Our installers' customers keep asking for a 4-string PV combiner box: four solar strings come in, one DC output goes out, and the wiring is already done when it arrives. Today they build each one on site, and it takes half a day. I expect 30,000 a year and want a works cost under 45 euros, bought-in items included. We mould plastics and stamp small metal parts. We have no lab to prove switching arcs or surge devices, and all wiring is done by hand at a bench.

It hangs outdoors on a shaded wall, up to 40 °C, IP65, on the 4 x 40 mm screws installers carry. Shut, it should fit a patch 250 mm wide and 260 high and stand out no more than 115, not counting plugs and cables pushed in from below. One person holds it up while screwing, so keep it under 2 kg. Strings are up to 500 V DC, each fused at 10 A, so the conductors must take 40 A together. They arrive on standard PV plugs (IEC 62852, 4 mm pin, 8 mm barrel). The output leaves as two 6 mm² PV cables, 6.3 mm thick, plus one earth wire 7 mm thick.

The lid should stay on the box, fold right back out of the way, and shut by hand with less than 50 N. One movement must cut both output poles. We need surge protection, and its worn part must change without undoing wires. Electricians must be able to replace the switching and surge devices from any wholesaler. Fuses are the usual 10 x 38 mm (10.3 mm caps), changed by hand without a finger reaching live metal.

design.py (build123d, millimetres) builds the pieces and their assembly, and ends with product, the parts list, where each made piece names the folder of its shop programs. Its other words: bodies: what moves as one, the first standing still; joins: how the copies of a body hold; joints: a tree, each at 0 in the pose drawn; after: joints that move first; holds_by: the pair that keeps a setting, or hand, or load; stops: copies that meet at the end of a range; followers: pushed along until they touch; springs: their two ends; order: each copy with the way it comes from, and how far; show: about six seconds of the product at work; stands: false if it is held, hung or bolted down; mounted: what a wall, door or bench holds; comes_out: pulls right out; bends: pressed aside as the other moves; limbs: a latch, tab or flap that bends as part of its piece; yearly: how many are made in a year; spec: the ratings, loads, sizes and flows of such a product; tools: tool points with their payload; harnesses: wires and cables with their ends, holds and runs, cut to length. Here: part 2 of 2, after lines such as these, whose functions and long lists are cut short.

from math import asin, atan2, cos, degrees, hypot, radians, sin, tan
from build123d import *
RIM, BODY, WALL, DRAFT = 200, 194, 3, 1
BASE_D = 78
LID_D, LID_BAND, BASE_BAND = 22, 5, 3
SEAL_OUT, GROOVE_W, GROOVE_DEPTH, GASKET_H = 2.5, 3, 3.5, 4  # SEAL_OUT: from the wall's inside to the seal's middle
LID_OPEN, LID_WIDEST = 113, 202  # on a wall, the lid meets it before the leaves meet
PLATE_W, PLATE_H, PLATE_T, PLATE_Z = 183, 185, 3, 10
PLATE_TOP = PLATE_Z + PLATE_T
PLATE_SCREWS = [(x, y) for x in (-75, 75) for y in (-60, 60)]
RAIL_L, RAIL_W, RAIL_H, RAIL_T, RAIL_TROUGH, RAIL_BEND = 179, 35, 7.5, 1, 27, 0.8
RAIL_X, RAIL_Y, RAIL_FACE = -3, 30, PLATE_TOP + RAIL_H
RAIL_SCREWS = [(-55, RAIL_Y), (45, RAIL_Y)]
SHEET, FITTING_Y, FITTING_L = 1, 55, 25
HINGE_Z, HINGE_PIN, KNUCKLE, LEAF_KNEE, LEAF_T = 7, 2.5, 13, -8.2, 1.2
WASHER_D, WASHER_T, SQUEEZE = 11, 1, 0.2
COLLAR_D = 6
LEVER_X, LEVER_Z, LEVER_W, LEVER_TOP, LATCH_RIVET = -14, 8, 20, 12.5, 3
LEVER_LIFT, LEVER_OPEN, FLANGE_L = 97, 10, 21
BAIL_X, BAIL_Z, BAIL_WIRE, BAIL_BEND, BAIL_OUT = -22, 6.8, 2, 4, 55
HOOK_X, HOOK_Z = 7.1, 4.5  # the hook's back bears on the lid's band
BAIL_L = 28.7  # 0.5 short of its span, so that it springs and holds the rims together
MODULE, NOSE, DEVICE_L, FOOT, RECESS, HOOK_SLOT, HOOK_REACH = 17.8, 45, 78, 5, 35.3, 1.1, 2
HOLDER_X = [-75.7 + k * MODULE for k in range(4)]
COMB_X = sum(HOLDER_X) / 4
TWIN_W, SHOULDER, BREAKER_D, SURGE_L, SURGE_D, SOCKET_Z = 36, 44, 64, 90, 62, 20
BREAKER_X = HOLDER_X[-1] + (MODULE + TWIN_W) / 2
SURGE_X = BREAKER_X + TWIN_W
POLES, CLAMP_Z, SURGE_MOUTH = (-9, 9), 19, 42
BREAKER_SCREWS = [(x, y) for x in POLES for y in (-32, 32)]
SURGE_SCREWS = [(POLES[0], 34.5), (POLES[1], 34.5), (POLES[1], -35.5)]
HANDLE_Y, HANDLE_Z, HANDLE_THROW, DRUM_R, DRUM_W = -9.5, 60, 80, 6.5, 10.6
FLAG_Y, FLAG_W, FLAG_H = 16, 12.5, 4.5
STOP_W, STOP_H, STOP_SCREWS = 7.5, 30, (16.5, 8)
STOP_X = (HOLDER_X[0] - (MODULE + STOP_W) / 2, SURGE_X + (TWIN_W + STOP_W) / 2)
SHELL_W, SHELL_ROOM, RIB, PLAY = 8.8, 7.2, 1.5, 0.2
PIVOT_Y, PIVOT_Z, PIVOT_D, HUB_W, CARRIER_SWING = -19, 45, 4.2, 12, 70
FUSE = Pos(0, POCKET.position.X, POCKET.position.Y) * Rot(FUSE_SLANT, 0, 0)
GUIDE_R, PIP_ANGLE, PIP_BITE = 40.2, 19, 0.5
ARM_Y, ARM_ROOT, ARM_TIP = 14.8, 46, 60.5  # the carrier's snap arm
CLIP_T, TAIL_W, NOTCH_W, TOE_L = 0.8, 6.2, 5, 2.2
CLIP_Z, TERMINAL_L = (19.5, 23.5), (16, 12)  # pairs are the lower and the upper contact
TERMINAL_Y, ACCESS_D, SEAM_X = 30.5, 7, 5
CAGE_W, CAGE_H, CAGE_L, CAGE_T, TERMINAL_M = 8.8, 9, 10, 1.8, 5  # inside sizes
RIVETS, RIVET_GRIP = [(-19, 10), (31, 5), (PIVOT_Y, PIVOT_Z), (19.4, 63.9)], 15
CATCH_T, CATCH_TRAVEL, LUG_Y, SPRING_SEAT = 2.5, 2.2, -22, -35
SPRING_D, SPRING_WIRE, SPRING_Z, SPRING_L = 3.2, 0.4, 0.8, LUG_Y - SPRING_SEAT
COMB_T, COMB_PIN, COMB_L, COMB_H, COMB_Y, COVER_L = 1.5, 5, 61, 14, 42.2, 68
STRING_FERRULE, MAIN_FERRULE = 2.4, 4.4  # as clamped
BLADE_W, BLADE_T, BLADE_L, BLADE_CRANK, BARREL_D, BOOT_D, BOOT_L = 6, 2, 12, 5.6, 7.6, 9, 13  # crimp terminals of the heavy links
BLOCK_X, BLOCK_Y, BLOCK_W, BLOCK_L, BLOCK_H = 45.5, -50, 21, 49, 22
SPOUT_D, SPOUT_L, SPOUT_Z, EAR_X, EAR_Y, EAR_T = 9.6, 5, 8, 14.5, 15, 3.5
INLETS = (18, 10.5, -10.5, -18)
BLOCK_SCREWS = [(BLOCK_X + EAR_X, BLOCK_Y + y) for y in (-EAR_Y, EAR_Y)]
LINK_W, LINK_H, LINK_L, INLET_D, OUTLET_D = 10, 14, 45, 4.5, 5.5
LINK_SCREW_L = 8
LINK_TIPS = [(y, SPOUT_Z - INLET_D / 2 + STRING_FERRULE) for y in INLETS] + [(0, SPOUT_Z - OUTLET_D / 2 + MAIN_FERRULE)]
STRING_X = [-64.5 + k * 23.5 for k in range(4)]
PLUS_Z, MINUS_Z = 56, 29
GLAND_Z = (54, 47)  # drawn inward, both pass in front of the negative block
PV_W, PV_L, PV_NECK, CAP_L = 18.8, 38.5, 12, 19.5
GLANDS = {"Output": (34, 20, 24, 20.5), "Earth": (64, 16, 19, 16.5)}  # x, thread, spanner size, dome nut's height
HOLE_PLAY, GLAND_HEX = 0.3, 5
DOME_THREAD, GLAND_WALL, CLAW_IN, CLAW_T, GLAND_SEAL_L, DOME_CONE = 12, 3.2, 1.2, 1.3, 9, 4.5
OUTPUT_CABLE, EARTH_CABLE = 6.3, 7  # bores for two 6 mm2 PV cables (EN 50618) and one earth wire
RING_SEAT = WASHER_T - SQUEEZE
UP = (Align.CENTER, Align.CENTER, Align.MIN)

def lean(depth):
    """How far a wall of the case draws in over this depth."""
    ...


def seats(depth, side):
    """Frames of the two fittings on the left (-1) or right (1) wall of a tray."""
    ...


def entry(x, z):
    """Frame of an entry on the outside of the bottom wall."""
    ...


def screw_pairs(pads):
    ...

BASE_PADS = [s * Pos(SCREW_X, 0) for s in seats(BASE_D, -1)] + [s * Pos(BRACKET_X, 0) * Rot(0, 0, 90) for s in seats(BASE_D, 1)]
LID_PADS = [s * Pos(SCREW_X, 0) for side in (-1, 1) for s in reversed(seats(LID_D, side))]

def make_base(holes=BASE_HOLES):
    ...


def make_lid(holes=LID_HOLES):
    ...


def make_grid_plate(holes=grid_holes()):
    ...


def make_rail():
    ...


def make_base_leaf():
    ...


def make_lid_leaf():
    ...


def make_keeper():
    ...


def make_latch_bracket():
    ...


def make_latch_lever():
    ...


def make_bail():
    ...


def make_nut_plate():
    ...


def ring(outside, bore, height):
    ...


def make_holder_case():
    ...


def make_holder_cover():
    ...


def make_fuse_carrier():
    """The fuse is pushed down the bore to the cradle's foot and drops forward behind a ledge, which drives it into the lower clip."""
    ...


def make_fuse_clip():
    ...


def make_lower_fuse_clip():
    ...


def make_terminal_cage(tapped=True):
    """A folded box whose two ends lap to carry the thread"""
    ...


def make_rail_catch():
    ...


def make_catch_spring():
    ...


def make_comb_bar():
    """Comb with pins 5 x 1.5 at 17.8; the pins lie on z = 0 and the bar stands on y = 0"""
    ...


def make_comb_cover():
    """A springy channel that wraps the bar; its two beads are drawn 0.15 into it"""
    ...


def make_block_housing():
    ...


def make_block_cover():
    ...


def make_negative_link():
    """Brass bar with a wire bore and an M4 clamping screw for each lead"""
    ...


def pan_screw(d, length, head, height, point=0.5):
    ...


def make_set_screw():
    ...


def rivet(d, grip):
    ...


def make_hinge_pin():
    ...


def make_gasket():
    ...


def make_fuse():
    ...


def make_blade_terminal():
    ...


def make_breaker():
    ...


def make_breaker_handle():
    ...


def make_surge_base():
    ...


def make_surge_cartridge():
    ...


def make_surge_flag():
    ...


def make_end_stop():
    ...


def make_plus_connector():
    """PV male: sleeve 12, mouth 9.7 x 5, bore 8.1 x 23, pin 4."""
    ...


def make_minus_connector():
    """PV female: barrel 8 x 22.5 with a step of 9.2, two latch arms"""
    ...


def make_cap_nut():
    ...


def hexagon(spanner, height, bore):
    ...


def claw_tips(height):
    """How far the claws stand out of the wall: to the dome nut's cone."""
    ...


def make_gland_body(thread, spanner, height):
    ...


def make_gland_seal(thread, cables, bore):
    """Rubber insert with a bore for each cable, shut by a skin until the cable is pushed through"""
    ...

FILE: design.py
def make_dome_nut(thread, spanner, height):
    with BuildPart() as nut:
        Cylinder(spanner / 2 - 0.3, height, align=UP)
        fillet(nut.edges().sort_by(Axis.Z)[-1], 3.5)
        add(hexagon(spanner, 0.7 * height, thread))
        with PolarLocations(spanner / 2, 6, 30), GridLocations(0, spanner / 14, 1, 5):  # grip ribs on the flats
            Box(0.5, 0.7, 0.7 * height, align=UP, mode=Mode.SUBTRACT)
        Cylinder(thread / 2, height - DOME_CONE, align=UP, mode=Mode.SUBTRACT)
        with Locations((0, 0, height - DOME_CONE)):  # with the gland turned round, the nut runs 3.8 further and this cone shuts the claws
            Cone(thread / 2, thread / 2 - GLAND_WALL, GLAND_WALL, align=UP, mode=Mode.SUBTRACT)
        Hole(thread / 2 - GLAND_WALL)
    return nut.part


def lifted(angle):
    """The move of a latch lever from its shut place."""
    return Pos(LEVER_X, 0, LEVER_Z) * Rot(0, angle, 0) * Pos(-LEVER_X, 0, -LEVER_Z)


# Places in the product
CASE = Pos(0, 0, BODY / 2 + RING_SEAT + PV_L) * Rot(90, 0, 0)
HINGE = Pos(-BODY / 2 - HINGE_Z, 0, BASE_D)
LID = CASE * HINGE * Rot(0, -LID_OPEN, 0) * HINGE.inverse() * Pos(0, 0, BASE_D + LID_D) * Rot(180, 0, 0)
HINGES, LATCHES = ([CASE * s for s in seats(BASE_D, side)] for side in (-1, 1))
PADS = [CASE * p for p in BASE_PADS] + [LID * p for p in LID_PADS]
ROW = CASE * Pos(0, RAIL_Y, RAIL_FACE)
HOLDERS = [ROW * Pos(x, 0) for x in HOLDER_X]
ENDS = [h * Pos(0, 0, z) * Rot(0, 0, a) for h in HOLDERS for a, z in zip((180, 0), CLIP_Z)]  # lower and upper contact of each holder
CLAMPED = [t for k in range(4) for t in (STRING_FERRULE, COMB_T + BLADE_T * (k == 1))]
BREAKER, SURGE, COMB = ROW * Pos(BREAKER_X, 0), ROW * Pos(SURGE_X, 0), ROW * Pos(COMB_X, COMB_Y, CLIP_Z[1] - COMB_T)
BLADES = [frame * Pos(x, y, z) * Rot(0, turn, 0) * Pos(0, 0, -BLADE_CRANK) for frame, x, y, z, turn in (
    (HOLDERS[1], 0, DEVICE_L / 2, CLIP_Z[1] - COMB_T, 0), *[(BREAKER, x, DEVICE_L / 2, CLAMP_Z, turn) for x in POLES for turn in (0, 180)],
    (SURGE, POLES[0], SURGE_MOUTH, CLAMP_Z, 180), (SURGE, POLES[1], SURGE_MOUTH, CLAMP_Z, 180))]
BLOCK = CASE * Pos(BLOCK_X, BLOCK_Y, PLATE_TOP)
PLUS, MINUS = ([CASE * entry(x, z) for x in STRING_X] for z in (PLUS_Z, MINUS_Z))
OUTPUT, EARTH = (CASE * entry(g[0], z) for g, z in zip(GLANDS.values(), GLAND_Z))
INSIDE = Pos(0, 0, -WALL) * Rot(180, 0, 0)  # from a wall's outside to its inside

if __name__ == "__main__":
    base_leaf, lid_leaf, hinge_pin, keeper = make_base_leaf(), make_lid_leaf(), make_hinge_pin(), make_keeper()
    bracket, lever, bail, latch_rivet = make_latch_bracket(), make_latch_lever(), make_bail(), rivet(LATCH_RIVET, LEVER_W + PLAY)
    nut_plate, washer, set_screw = make_nut_plate(), ring(WASHER_D, COLLAR_D, WASHER_T), make_set_screw()
    fitting_screw = pan_screw(4, 8, 8, 3.1)
    tapping_screw, block_screw = (pan_screw(3.9, length, 7.4, 3.2, 1.5) for length in (9.5, 13))
    lower_screw, terminal_screw = (pan_screw(TERMINAL_M, length, 9.5, 3.7) for length in TERMINAL_L)
    device_screw, stop_screw = pan_screw(4, 19, 7.2, 2.8), pan_screw(3, 8, 5.4, 2.4)
    holder_case, holder_cover, carrier, fuse = make_holder_case(), make_holder_cover(), make_fuse_carrier(), make_fuse()
    clip, lower_clip, cage = make_fuse_clip(), make_lower_fuse_clip(), make_terminal_cage()
    catch, spring, shell_rivet = make_rail_catch(), make_catch_spring(), rivet(2, RIVET_GRIP)
    blade, boot = make_blade_terminal(), ring(BOOT_D, BARREL_D, BOOT_L)
    cartridge, flag, end_stop = make_surge_cartridge(), make_surge_flag(), make_end_stop()
    plus, minus, cap_nut, pv_ring = make_plus_connector(), make_minus_connector(), make_cap_nut(), ring(16, PV_NECK, WASHER_T)
    (_, big, big_af, big_h), (_, small, small_af, small_h) = GLANDS.values()
    ring_z = (-SQUEEZE / 2, RING_SEAT + GLAND_HEX)
    assembly = Compound(children=[
        CASE * make_base(),  # Base-1
        LID * make_lid(),  # Lid-1
        LID * Pos(0, 0, LID_D - GROOVE_DEPTH) * make_gasket(),  # Gasket-1
        CASE * Pos(0, 0, PLATE_Z) * make_grid_plate(),  # Grid plate-1
        CASE * Pos(RAIL_X, RAIL_Y, PLATE_TOP) * make_rail(),  # DIN rail-1
        *[CASE * Pos(x, y, PLATE_TOP + z) * tapping_screw for at, z in ((PLATE_SCREWS, 0), (RAIL_SCREWS, RAIL_T)) for x, y in at],  # Tapping screw
        *[CASE * Pos(x, y, PLATE_TOP + EAR_T) * block_screw for x, y in BLOCK_SCREWS],  # Block screw
        *[s * base_leaf for s in HINGES],  # Base hinge leaf
        *[LID * s * lid_leaf for s in reversed(seats(LID_D, -1))],  # Lid hinge leaf
        *[s * Pos(0, (FITTING_L - 1) / 2, HINGE_Z) * Rot(90, 0, 0) * hinge_pin for s in HINGES],  # Hinge pin
        *[LID * s * keeper for s in reversed(seats(LID_D, 1))],  # Keeper
        *[s * bracket for s in LATCHES],  # Latch bracket
        *[s * lifted(LEVER_OPEN) * lever for s in LATCHES],  # Latch lever
        *[s * Pos(LEVER_X, -(LEVER_W + PLAY) / 2, LEVER_Z) * Rot(90, 0, 0) * latch_rivet for s in LATCHES],  # Latch rivet
        *[s * lifted(LEVER_OPEN) * Pos(BAIL_X, 0, BAIL_Z) * Rot(0, -BAIL_OUT, 0) * bail for s in LATCHES],  # Bail
        *[p * INSIDE * Pos(0, 0, RING_SEAT) * nut_plate for p in PADS],  # Nut plate
        *[p * INSIDE * Pos(0, 0, -SQUEEZE / 2) * washer for p in screw_pairs(PADS)],  # Sealing washer
        *[p * Pos(0, 0, t) * fitting_screw for pad, t in zip(PADS, 2 * [LEAF_T, LEAF_T, SHEET, SHEET]) for p in screw_pairs([pad])],  # Fitting screw
        *[h * holder_case for h in HOLDERS],  # Holder case
        *[h * holder_cover for h in HOLDERS],  # Holder cover
        *[h * Pos(RIVET_GRIP / 2, y, z) * Rot(0, 90, 0) * shell_rivet for h in HOLDERS for y, z in RIVETS],  # Shell rivet
        *[h * carrier for h in HOLDERS],  # Fuse carrier
        *[h * FUSE * Rot(90, 0, 0) * fuse for h in HOLDERS],  # Fuse
        *[e * clip for e in ENDS[1::2]],  # Fuse clip
        *[e * lower_clip for e in ENDS[::2]],  # Lower fuse clip
        *[e * Pos(0, TERMINAL_Y, -t) * cage for e, t in zip(ENDS, CLAMPED)],  # Terminal cage
        *[e * Pos(0, TERMINAL_Y, CLIP_T + TERMINAL_L[1]) * terminal_screw for e in ENDS[1::2]],  # Terminal screw
        *[e * Pos(0, TERMINAL_Y, CLIP_T + TERMINAL_L[0]) * lower_screw for e in ENDS[::2]],  # Lower terminal screw
        *[h * catch for h in HOLDERS],  # Rail catch
        *[h * Pos(0, LUG_Y, SPRING_Z) * Rot(90, 0, 0) * spring for h in HOLDERS],  # Catch spring
        COMB * make_comb_bar(),  # Comb bar-1
        COMB * make_comb_cover(),  # Comb cover-1
        BREAKER * make_breaker(),  # Breaker-1
        BREAKER * Pos(0, HANDLE_Y, HANDLE_Z) * Rot(HANDLE_THROW / 2, 0, 0) * make_breaker_handle(),  # Breaker handle-1
        *[BREAKER * Pos(x, y, SHOULDER - 4) * device_screw for x, y in BREAKER_SCREWS],  # Breaker screw
        SURGE * make_surge_base(),  # Surge protector-1
        *[SURGE * Pos(x, 0, SURGE_D) * cartridge for x in POLES],  # Surge cartridge
        *[SURGE * Pos(x, FLAG_Y, SURGE_D - 2) * flag for x in POLES],  # Surge flag
        *[SURGE * Pos(x, y, SHOULDER - 4) * device_screw for x, y in SURGE_SCREWS],  # Surge screw
        *[b * blade for b in BLADES],  # Blade terminal
        *[b * Rot(-90, 0, 0) * boot for b in BLADES],  # Terminal sleeve
        *[ROW * Pos(x, 0) * end_stop for x in STOP_X],  # End stop
        *[ROW * Pos(x, y, STOP_H - 3) * stop_screw for x in STOP_X for y in STOP_SCREWS],  # End stop screw
        BLOCK * make_block_housing(),  # Block housing-1
        BLOCK * Pos(0, 0, BLOCK_H) * make_block_cover(),  # Block cover-1
        BLOCK * Pos(0, 0, RIB) * make_negative_link(),  # Negative link-1
        *[BLOCK * Pos(0, y, tip + LINK_SCREW_L) * set_screw for y, tip in LINK_TIPS],  # Link screw
        *[e * Pos(0, 0, RING_SEAT) * plus for e in PLUS],  # Plus connector
        *[e * Pos(0, 0, RING_SEAT) * minus for e in MINUS],  # Minus connector
        *[e * Pos(0, 0, -SQUEEZE / 2) * pv_ring for e in PLUS + MINUS],  # Connector seal
        *[e * INSIDE * cap_nut for e in PLUS + MINUS],  # Cap nut
        OUTPUT * INSIDE * Pos(0, 0, RING_SEAT) * make_gland_body(big, big_af, big_h),  # Output gland-1
        *[OUTPUT * INSIDE * Pos(0, 0, z) * ring(big_af + 1, big, WASHER_T) for z in ring_z],  # Output gland ring
        OUTPUT * INSIDE * Pos(0, 0, ring_z[1] + WASHER_T) * hexagon(big_af + 2.5, GLAND_HEX, big),  # Output gland locknut-1
        OUTPUT * Pos(0, 0, claw_tips(big_h)) * make_gland_seal(big, 2, OUTPUT_CABLE),  # Output gland seal-1
        OUTPUT * make_dome_nut(big, big_af, big_h),  # Output gland dome nut-1
        EARTH * INSIDE * Pos(0, 0, RING_SEAT) * make_gland_body(small, small_af, small_h),  # Earth gland-1
        *[EARTH * INSIDE * Pos(0, 0, z) * ring(small_af + 1, small, WASHER_T) for z in ring_z],  # Earth gland ring
        EARTH * INSIDE * Pos(0, 0, ring_z[1] + WASHER_T) * hexagon(small_af + 2.5, GLAND_HEX, small),  # Earth gland locknut-1
        EARTH * Pos(0, 0, claw_tips(small_h)) * make_gland_seal(small, 1, EARTH_CABLE),  # Earth gland seal-1
        EARTH * make_dome_nut(small, small_af, small_h),  # Earth gland dome nut-1
    ])


def at(frame, *point):
    return [round(c, 3) for c in (frame * Pos(*point)).position]


def way(frame, *direction):
    return [round(c, 5) for c in (frame * Pos(*direction)).position - frame.position]


def copies(name, *numbers):
    return [f"{name}-{n}" for n in numbers]


def put(names, source=None, travel=40):
    step = {"put": [names] if isinstance(names, str) else names}
    return step | {"from": source, "travel": travel} if source else step


def made(folder, material, finish, **more):
    return {"folder": folder, "material": material, "finish": finish, **more}


def bought(name, material, finish, grams, **more):
    return {"bought": name, "material": material, "finish": finish, "grams": grams, **more}


def thread(male, d, start, end, pitch=1.5, place=(0, 0)):
    return {"male": male, "d": d, "pitch": pitch, "from": [*place, start], "to": [*place, end]}


def clamp_threads(screws):
    return [thread(False, 4, CLAMP_Z + BLADE_T, SHOULDER - 4, 0.7, place) for place in screws]


FRONT, ABOVE, BELOW, LEFT, RIGHT = [0, -1, 0], [0, 0, 1], [0, 0, -1], [-1, 0, 0], [1, 0, 0]
OUTWARD, INWARD, FUSE_WAY = way(OUTPUT, 0, 0, 1), way(OUTPUT, 0, 0, -1), way(ROW * FUSE, 0, 1, 0)
GREY, PALE, RED, STAINLESS = "#c9c6c4 plastic", "#c6c6c3 plastic", "#ee3a2c plastic", "stainless steel 304"
MCB = "DC circuit breaker 2-pole C63 500 V 10 kA"
SPD = "PV surge protector type 2 2-pole 500 V DC 40 kA"
STOP = "screw end stop for 35 mm rail"
BLADE = "insulated crimp blade terminal 6 to 10 mm2"
BLADE_HOSTS = ["Terminal cage-4"] + 4 * ["Breaker-1"] + 2 * ["Surge protector-1"]
FOUR, TWO = (1, 2, 3, 4), (1, 2)


def gland_pieces(name, d):
    unit, white = f"cable gland M{d} x 1.5, nylon, IP68", "#e6e6e6 plastic"
    return {f"{name} gland": bought(unit, "PA6", white, 5, threads=[thread(True, d, 0, -DOME_THREAD), thread(True, d, GLAND_HEX, 13)]),
            f"{name} gland ring": bought(unit, "rubber EPDM", "black rubber", 0.2),
            f"{name} gland seal": bought(unit, "rubber EPDM", "black rubber", 1),
            f"{name} gland locknut": bought(unit, "PA6", white, 2, threads=[thread(False, d, 0, GLAND_HEX)]),
            f"{name} gland dome nut": bought(unit, "PA6", white, 3, threads=[thread(False, d, 0, DOME_THREAD)])}


def backing_steps(n):
    """The washers are pushed on the collars of nut plate n, which goes on the wall's inside."""
    out, inward = way(PADS[n - 1], 0, 0, 1), way(PADS[n - 1], 0, 0, -1)
    return [{"group": f"backing {n}", "steps": [put(f"Nut plate-{n}"), put(copies("Sealing washer", 2 * n - 1, 2 * n), out)]},
            put(f"@backing {n}", inward, 4)]


def fitting_screws(n):
    return put(copies("Fitting screw", 2 * n - 1, 2 * n), way(PADS[n - 1], 0, 0, 1))


def fitting_steps(name, n):
    return [put(name, way(PADS[n - 1], 0, 0, 1)), *backing_steps(n), fitting_screws(n)]


def latch_steps(n):
    """Riveted on the bench, with its screws in their holes and the bail sprung in; the screws are driven with the lever lifted."""
    out = way(LATCHES[n - 1], 0, 0, 1)
    steps = [put(f"Latch bracket-{n}"), fitting_screws(n + 2), put(f"Latch lever-{n}", out), put(f"Latch rivet-{n}", ABOVE, 25), put(f"Bail-{n}", out)]
    return [{"group": f"latch {n}", "steps": steps}, *backing_steps(n + 2), put(f"@latch {n}", out)]


def gland_steps(name):
    """Delivered inside out, held by its dome nut; the installer turns it round and tightens the locknut on the wall."""
    return [put(f"{name} gland ring-1", INWARD, 10), put(f"{name} gland-1", INWARD, 24), put(f"{name} gland ring-2", INWARD, 10),
            put(f"{name} gland locknut-1", INWARD, 10), put(f"{name} gland seal-1", OUTWARD), put(f"{name} gland dome nut-1", OUTWARD)]


def clip_on(name, *moves):
    """Hooked over the rail's upper lip, then swung in until the catch snaps."""
    return {"put": [name], "turn": {"at": at(ROW, 0, RAIL_W / 2, 0), "axis": LEFT, "angle": 9}, "path": [[0, -0.4, 3], *moves, [0, -90, 0]]}


def holder_steps(n):
    terminals = [{"group": f"terminal {k}", "steps": [put(f"{clip}-{n}"), put(f"Terminal cage-{k}", way(ENDS[k - 1], 0, 1, 0)), put(f"{screw}-{n}", FRONT)]}
                 for k, clip, screw in ((2 * n - 1, "Lower fuse clip", "Lower terminal screw"), (2 * n, "Fuse clip", "Terminal screw"))]
    bolt = {"group": f"catch {n}", "steps": [put(f"Rail catch-{n}"), put(f"Catch spring-{n}", BELOW)]}
    drawer = {"group": f"carrier {n}", "steps": [put(f"Fuse carrier-{n}"), put(f"Fuse-{n}", FUSE_WAY, 50)]}
    inside = [f"@terminal {2 * n - 1}", f"@terminal {2 * n}", f"@catch {n}", f"@carrier {n}", f"Holder cover-{n}",
              copies("Shell rivet", *range(4 * n - 3, 4 * n + 1))]
    holder = {"group": f"holder {n}", "steps": [put(f"Holder case-{n}"), *[put(p, RIGHT) for p in inside]]}
    return [*terminals, bolt, drawer, holder]


def latches(lift, clear=0):
    """Joint values with both levers lifted by this angle, and the bails on their keepers or swung clear."""
    eye = (lifted(lift) * Pos(BAIL_X, 0, BAIL_Z)).position
    hook_z = HOOK_Z - lean(2 * HOOK_X)
    swing = degrees(asin((hook_z - eye.Z) / BAIL_L)) + lift + clear - BAIL_OUT
    return {f"{joint} {n}": value for n in TWO for joint, value in (("lever", lift - LEVER_OPEN), ("bail", swing))}


def ferrule(copy, frame, point, out):
    return {"on": copy, "by": "ferrule", "at": at(frame, *point), "out": out}


def spout(side, y):
    return ferrule("Negative link-1", BLOCK, (side * LINK_W / 2, y, SPOUT_Z), [side, 0, 0])


def socket(copy, nut, frame):
    return {"on": copy, "drawn": f"Cap nut-{nut}", "by": "MC4", "at": at(frame * INSIDE, 0, 0, CAP_L), "out": INWARD,
            "keyed": "red or blue wire, numbered sleeves"}


def crimp(n):
    return {"on": BLADE_HOSTS[n - 1], "drawn": f"Terminal sleeve-{n}", "by": "ferrule", "at": at(BLADES[n - 1], 0, BOOT_L / 2, 0), "out": ABOVE}


def dressed(start, length, points, finish):
    """A run that is bent by hand through points in the case's frame."""
    return {"via": [start, length, *[at(CASE, *p) for p in points], finish], "dressed": True}


def lead(name, net, wire, amps, start, finish, length, points, after="Cap nut-4"):
    return {"name": name, "after": after, "ends": {"a": start, "b": finish}, "wires": [[net, "a.1", "b.1", wire, amps]],
            "runs": [dressed("a", length, points, "b")]}


def plus_lead(n, length):
    x, fuse_x = STRING_X[n - 1], HOLDER_X[n - 1]
    loop = [(x + dx, y, PLUS_Z + dz) for dx, y, dz in ((3, -61, -1), (10, -49, 2), (20, -44, 7), (29, -49, 10), (31, -60, 11), (25, -69, 10), (13, -72, 8))]
    back = [(x - n, -66, PLUS_Z + 5), (fuse_x + 2 * n + 2, -53, PLUS_Z - 2), (fuse_x + n - 1, -35, PLUS_Z - 13)]
    return lead(f"String {n} plus", f"PV{n}+", "2.5 mm2 600 V red", 10, socket(f"Plus connector-{n}", n, PLUS[n - 1]),
                ferrule(f"Terminal cage-{2 * n - 1}", HOLDERS[n - 1], (0, 2 - DEVICE_L / 2, CLIP_Z[0] - STRING_FERRULE / 2), BELOW), length, loop + back)


def minus_lead(n, length, marked, points, slope):
    """The last point is where its white marker sleeve begins."""
    wire = lead(f"String {n} minus", "DC-", "2.5 mm2 600 V blue", 10, socket(f"Minus connector-{n}", n + 4, MINUS[n - 1]),
                spout(-1, INLETS[n - 1]), length, points)
    return wire | {"holds": {"marker": {"at": at(CASE, *points[-1]), "along": [1, 0, slope]}},
                   "runs": [dressed("a", length, points[:-1], "marker"), {"via": ["marker", marked, "b"], "cover": "white shrink"}]}


product = {
    "name": "Four-string PV combiner box",
    "yearly": 30000,
    "stands": False,
    "mounted": ["Base-1"],
    "pieces": {
        "Base": made("base", "ABS V0", GREY),
        "Lid": made("lid", "ABS V0", GREY),
        "Grid plate": made("grid_plate", "ABS V0", "#aaa6a4 plastic"),
        "DIN rail": made("rail", "steel DC01", "#bfa55a zinc steel"),
        "Base hinge leaf": made("base_leaf", STAINLESS, "stainless steel"),
        "Lid hinge leaf": made("lid_leaf", STAINLESS, "stainless steel"),
        "Keeper": made("keeper", STAINLESS, "stainless steel"),
        "Latch bracket": made("latch_bracket", STAINLESS, "stainless steel"),
        "Latch lever": made("latch_lever", STAINLESS, "stainless steel"),
        "Bail": made("bail", "stainless spring steel 301", "stainless steel", flexible=True),
        "Nut plate": made("nut_plate", "steel DC01", "zinc steel"),
        "Holder case": made("holder_case", "PA6 V0", PALE),
        "Holder cover": made("holder_cover", "PA6 V0", PALE),
        "Fuse carrier": made("fuse_carrier", "PA6 V0", PALE),
        "Fuse clip": made("fuse_clip", "phosphor bronze", "silver", flexible=True),
        "Lower fuse clip": made("lower_fuse_clip", "phosphor bronze", "silver", flexible=True),
        "Terminal cage": made("terminal_cage", "steel DC01", "zinc steel"),
        "Rail catch": made("rail_catch", "acetal (POM)", RED),
        "Catch spring": made("catch_spring", STAINLESS, "stainless steel"),
        "Comb bar": made("comb_bar", "copper ETP", "tin"),
        "Comb cover": made("comb_cover", "PC V0", "#e4e4ec plastic", flexible=True),
        "Block housing": made("block_housing", "PA6 V0", "#d2d0cd plastic"),
        "Block cover": made("block_cover", "PA6 V0", "#d2d0cd plastic"),
        "Negative link": made("negative_link", "brass C360", "tin"),
        "Tapping screw": {"bought": "TAPPING 3.9x9.5"},
        "Block screw": {"bought": "TAPPING 3.9x13"},
        "Fitting screw": {"bought": "ISO7045 M4x8 with sealing and locking patch", "material": STAINLESS, "finish": "stainless steel"},
        "Terminal screw": {"bought": "ISO7045 M5x12"},
        "Lower terminal screw": {"bought": "ISO7045 M5x16"},
        "Link screw": {"bought": "ISO4026 M4x8"},
        "Hinge pin": {"bought": "ISO2338 2.5x24", "material": STAINLESS, "finish": "stainless steel"},
        "Latch rivet": {"bought": "RIVET 3x20.2", "material": STAINLESS, "finish": "stainless steel"},
        "Shell rivet": {"bought": "RIVET 2x15", "finish": "brass"},
        "Fuse": bought("fuse 10x38 gPV 10 A 1000 V DC", "ceramic", "white ceramic", 8),
        "Breaker": bought(MCB, "PA6-GF30 V0", "#ecebe8 plastic", 210, threads=clamp_threads(BREAKER_SCREWS)),
        "Breaker handle": bought(MCB, "PA6", "#26306e plastic", 5),
        "Breaker screw": bought(MCB, "steel", "zinc steel", 2.4, threads=[thread(True, 4, 0, -19, 0.7)]),
        "Surge protector": bought(SPD, "PA6-GF30 V0", RED, 100, threads=clamp_threads(SURGE_SCREWS)),
        "Surge cartridge": bought(SPD, "PA6-GF30 V0", RED, 50),
        "Surge flag": bought(SPD, "PA6", "#2a9255 plastic", 0.1),
        "Surge screw": bought(SPD, "steel", "zinc steel", 2.4, threads=[thread(True, 4, 0, -19, 0.7)]),
        "Blade terminal": bought(BLADE, "copper", "tin", 3),
        "Terminal sleeve": bought(BLADE, "PVC", "#b5121e plastic", 0.3),
        "End stop": bought(STOP, "PA6", "#77706f plastic", 9, threads=[thread(False, 3, STOP_H - 11, STOP_H - 3, 0.5, (0, y)) for y in STOP_SCREWS]),
        "End stop screw": bought(STOP, "steel", "zinc steel", 0.8, threads=[thread(True, 3, 0, -8, 0.5)]),
        "Plus connector": bought("PV panel connector MC4 male 1000 V 30 A", "PPE", "black plastic", 8, threads=[thread(True, PV_NECK, 0, -15)]),
        "Minus connector": bought("PV panel connector MC4 female 1000 V 30 A", "PPE", "black plastic", 8, threads=[thread(True, PV_NECK, 0, -15)]),
        "Gasket": bought("closed-cell EPDM sponge cord 3 x 4, 745 long off the reel", "foam", "#3a3838 plastic", 3),
        "Sealing washer": bought("flat sealing ring 6 x 11 x 1", "rubber EPDM", "black rubber", 0.1),
        "Connector seal": bought("flat sealing ring 12 x 16 x 1", "rubber EPDM", "black rubber", 0.1),
        "Cap nut": bought("cap nut M12 of a PV connector", "PPE", "black plastic", 3, threads=[thread(False, PV_NECK, 0, 14)]),
        **{piece: entry for name, g in GLANDS.items() for piece, entry in gland_pieces(name, g[1]).items()},
    },
    "bodies": {
        "case": ["Base-1"],
        "lid": ["Lid-1", "Gasket-1", *copies("Lid hinge leaf", *TWO), *copies("Keeper", *TWO), *copies("Nut plate", *range(5, 9)),
                *copies("Sealing washer", *range(9, 17)), *copies("Fitting screw", *range(9, 17))],
        "handle": ["Breaker handle-1"],
        **{f"lever {n}": [f"Latch lever-{n}"] for n in TWO},
        **{f"bail {n}": [f"Bail-{n}"] for n in TWO},
        **{f"carrier {n}": [f"Fuse carrier-{n}"] for n in FOUR},
        **{f"fuse {n}": [f"Fuse-{n}"] for n in FOUR},
        **{f"catch {n}": [f"Rail catch-{n}"] for n in FOUR},
    },
    "joins": [
        ["Gasket-1", "Lid-1", "glue"],  # laid on a bead of adhesive; its ends are butt-glued at the bottom
        ["Negative link-1", "Block housing-1", "press"],  # lightly; the cover keeps it there
        ["Block cover-1", "Block housing-1", "snap"],
        ["Comb cover-1", "Comb bar-1", "clamp"],
        *[[f"Hinge pin-{n}", f"Base hinge leaf-{n}", "crimp"] for n in TWO],
        # the end stops snap on and are then screwed tight on the rail
        *[[device, "DIN rail-1", "snap"] for device in (*copies("Rail catch", *FOUR), "Breaker-1", "Surge protector-1", "End stop-1", "End stop-2")],
    ],
    "joints": [
        {"name": "lid", "type": "hinge", "on": "case", "moves": "lid", "at": at(CASE * HINGE, 0, FITTING_Y, 0), "axis": BELOW,
         "range": [-LID_OPEN, LID_WIDEST - LID_OPEN], "holds_by": "hand"},
        {"name": "breaker", "type": "hinge", "on": "case", "moves": "handle", "at": at(BREAKER, 0, HANDLE_Y, HANDLE_Z), "axis": LEFT,
         "range": [0, HANDLE_THROW], "holds_by": ["Breaker handle-1", "Breaker-1"]},
        *[{"name": f"lever {n}", "type": "hinge", "on": "case", "moves": f"lever {n}", "at": at(s, LEVER_X, 0, LEVER_Z), "axis": way(s, 0, 1, 0),
           "range": [-LEVER_OPEN, LEVER_LIFT - LEVER_OPEN], "after": {f"bail {n}": 45}} for n, s in zip(TWO, LATCHES)],
        *[{"name": f"bail {n}", "type": "hinge", "on": f"lever {n}", "moves": f"bail {n}", "at": at(s * lifted(LEVER_OPEN), BAIL_X, 0, BAIL_Z),
           "axis": way(s, 0, -1, 0), "range": [-61, 146]} for n, s in zip(TWO, LATCHES)],
        *[{"name": f"carrier {n}", "type": "hinge", "on": "case", "moves": f"carrier {n}", "at": at(h, 0, PIVOT_Y, PIVOT_Z), "axis": RIGHT,
           "range": [0, CARRIER_SWING], "holds_by": [f"snap {n}", f"Holder case-{n}"]} for n, h in zip(FOUR, HOLDERS)],
        *[{"name": f"fuse {n}", "type": "slide", "on": f"carrier {n}", "moves": f"fuse {n}", "at": at(h * FUSE, 0, 0, 0), "axis": FUSE_WAY,
           "range": [0, 45], "comes_out": True, "holds_by": "hand", "after": {f"carrier {n}": CARRIER_SWING}} for n, h in zip(FOUR, HOLDERS)],
        *[{"name": f"catch {n}", "type": "slide", "on": "case", "moves": f"catch {n}", "at": at(h, 0, LUG_Y, -HOOK_SLOT), "axis": BELOW,
           "range": [0, CATCH_TRAVEL]} for n, h in zip(FOUR, HOLDERS)],
    ],
    "stops": [
        {"joint": "lid", "at": -LID_OPEN, "between": ["Lid-1", "Base-1"]},
        *[{"joint": f"lever {n}", "at": end - LEVER_OPEN, "between": [f"Latch lever-{n}", f"Latch bracket-{n}"]} for n in TWO for end in (0, LEVER_LIFT)],
        *[{"joint": f"carrier {n}", "at": CARRIER_SWING, "between": [f"Fuse carrier-{n}", f"Holder case-{n}"]} for n in FOUR],
        *[{"joint": f"fuse {n}", "at": 0, "between": [f"Fuse-{n}", f"Fuse carrier-{n}"]} for n in FOUR],
        *[{"joint": f"catch {n}", "at": end, "between": [f"Rail catch-{n}", f"Holder case-{n}"]} for n in FOUR for end in (0, CATCH_TRAVEL)],
    ],
    "limbs": [{"name": f"snap {n}", "of": f"Fuse carrier-{n}", "box": [[-SHELL_W, ARM_Y + 0.8, ARM_ROOT + 0.3], [SHELL_W, NOSE / 2, ARM_TIP + 0.6]],
               "at": at(h, 0, PIVOT_Y + GUIDE_R - 2 * PLAY - RIB / 2, ARM_ROOT + 0.3), "axis": RIGHT, "range": [0, 3]} for n, h in zip(FOUR, HOLDERS)],
    "followers": [{"joint": f"snap {n}", "between": [f"snap {n}", f"Holder case-{n}"], "toward": -1} for n in FOUR],
    "bends": [[f"{clip}-{n}", f"Fuse-{n}"] for n in FOUR for clip in ("Fuse clip", "Lower fuse clip")],
    "springs": [{"copy": f"Catch spring-{n}", "from": ["case", at(h, 0, SPRING_SEAT, SPRING_Z)], "to": [f"catch {n}", at(h, 0, LUG_Y, SPRING_Z)]}
                for n, h in zip(FOUR, HOLDERS)],
    "order": [
        *[step for n in FOUR for step in holder_steps(n)],
        {"group": "block", "steps": [put("Block housing-1"), put("Negative link-1", FRONT), put(copies("Link screw", *FOUR, 5), FRONT)]},
        {"group": "comb", "steps": [put("Comb bar-1"), put("Comb cover-1", LEFT, 80)]},
        {"group": "breaker", "steps": [put(["Breaker-1", "Breaker handle-1", *copies("Breaker screw", *FOUR)])]},
        {"group": "surge", "steps": [put("Surge protector-1"), put(copies("Surge screw", 1, 2, 3), FRONT),
                                     *[put(f"Surge {piece}-{n}", FRONT) for n in TWO for piece in ("cartridge", "flag")]]},
        *[{"group": f"stop {n}", "steps": [put([f"End stop-{n}", *copies("End stop screw", 2 * n - 1, 2 * n)])]} for n in TWO],
        *[{"group": f"blade {n}", "steps": [put([f"Blade terminal-{n}", f"Terminal sleeve-{n}"])]} for n in range(1, 8)],
        # the plate is loaded on the bench, where the heavy links, crimped and bent beforehand, have room to go in from above
        {"group": "chassis", "steps": [put("Grid plate-1"), put("DIN rail-1", FRONT), put(copies("Tapping screw", 5, 6), FRONT),
                                       put("@block", FRONT), put(copies("Block screw", *TWO), FRONT),
                                       *[clip_on(f"@{unit}") for unit in ("holder 2", "holder 3", "holder 4", "breaker", "surge", "stop 2")],
                                       *[put(f"@blade {n}", ABOVE) for n in (4, 1, 2, 3, 6, 5, 7)]]},
        put("Base-1"), put("@chassis", FRONT, 90), put(copies("Tapping screw", *FOUR), FRONT, 90),
        *[step for n in TWO for step in fitting_steps(f"Base hinge leaf-{n}", n) + latch_steps(n)],
        # the first holder covers a screw of the plate and a hinge's nut plate, so it follows them
        clip_on("@stop 1", [8, 0, 0]), clip_on("@holder 1"), {"put": ["@comb"], "path": [[0.9, 0, 11.1], [3, 0, 0], [0, -70, 0]]},
        *gland_steps("Output"), *gland_steps("Earth"),
        put(copies("Connector seal", *range(1, 9)), OUTWARD),
        put(copies("Minus connector", *FOUR), OUTWARD), put(copies("Cap nut", 5, 6, 7, 8), INWARD, 15),
        put(copies("Plus connector", *FOUR), OUTWARD), put(copies("Cap nut", *FOUR), INWARD, 15),
        put("Block cover-1", FRONT, 70),
        {"group": "lid", "steps": [put("Lid-1"), put("Gasket-1", way(LID, 0, 0, 1)),
                                   *[step for n in TWO for step in fitting_steps(f"Lid hinge leaf-{n}", n + 4) + fitting_steps(f"Keeper-{n}", n + 6)]]},
        put("@lid", [-0.6, -0.8, 0]), put(copies("Hinge pin", *TWO), ABOVE, 30),
    ],
    "harnesses": [
        minus_lead(1, 115, 19, [(-61, -48, 28), (-50, -31, 25), (-30, -24, 22), (0, -29, 21), (17, -31, 21)], -0.1),
        minus_lead(2, 85, 19, [(-38, -52, 28), (-28, -38, 25), (-10, -34, 22), (17, -38.5, 21)], -0.1),
        minus_lead(3, 50, 21, [(-14, -58, 28), (-2, -50, 25), (16, -55, 21)], -0.5),
        minus_lead(4, 21, 20, [(8.5, -64, 29), (18, -61, 25)], -0.4),
        *[plus_lead(n, length) for n, length in zip(FOUR, (159, 162, 165, 168))],
        lead("Main minus", "DC-", "10 mm2 600 V blue", 40, spout(1, 0), crimp(4), 218,
             [(77, -48, 21), (87, -33, 22), (84, 20, 26), (75, 65, 25), (67, 82, 24), (52, 89, 24), (28, 89.5, 29)], "@blade 4"),
        lead("Main plus", "DC+", "10 mm2 600 V red", 40, crimp(1), crimp(2), 69, [(-43.5, 89.5, 36), (-18.5, 89.5, 34)], "@blade 2"),
        # these two carry only leakage, until a surge comes
        lead("Surge minus", "DC-", "6 mm2 600 V blue", 0.001, crimp(5), crimp(7), 53, [(25.5, 90, 42), (37.5, 90.6, 42)], "@blade 7"),
        lead("Surge plus", "DC+", "6 mm2 600 V red", 0.001, crimp(3), crimp(6), 57, [(7.5, 90.4, 52.5), (19.5, 90.8, 52.5)], "@blade 6"),
    ],
    "show": [
        {"move": {f"carrier {n}": CARRIER_SWING for n in FOUR}, "seconds": 0.8},
        {"move": {"fuse 1": 25}, "seconds": 0.5},
        {"move": {"fuse 1": 0}, "seconds": 0.5},
        {"move": {f"carrier {n}": 0 for n in FOUR}, "seconds": 0.8},
        {"move": {"breaker": HANDLE_THROW}, "seconds": 0.6},
        {"move": {"lid": -LID_OPEN, **latches(75, clear=40)}, "seconds": 1.6},
        {"move": latches(75), "seconds": 0.5},
        *[{"move": latches(lift), "seconds": 0.25, "steady": True} for lift in (50, 25, 0)],
    ],
    "spec": {
        "volts": 500, "amps": 40, "hz": 0, "ka": 10, "watts_lost": 14, "ip": "IP65", "grams": 1750,
        "swap": {"pull": FRONT, "grip": "Fuse carrier-1", "release": "carrier 1", "live": False, "tools": False},
        "mates": [["DIN rail-1", "DIN rail"], ["Rail catch-2", "DIN foot", at(HOLDERS[1], 0, 0, 0), FRONT],
                  ["Breaker-1", "DIN foot"], ["Surge protector-1", "DIN foot"],
                  ["Fuse-1", "fuse 10x38"], ["Fuse clip-1", "holder 10x38"], ["Comb bar-1", "comb"],
                  ["Plus connector-1", "PV male", at(PLUS[0], 0, 0, RING_SEAT + PV_L), OUTWARD],
                  ["Minus connector-1", "PV female", at(MINUS[0], 0, 0, RING_SEAT + 14), OUTWARD],
                  ["Base-1", "gland hole M20", at(OUTPUT, 0, 0, 0), OUTWARD], ["Base-1", "gland hole M16", at(EARTH, 0, 0, 0), OUTWARD]],
    },
}
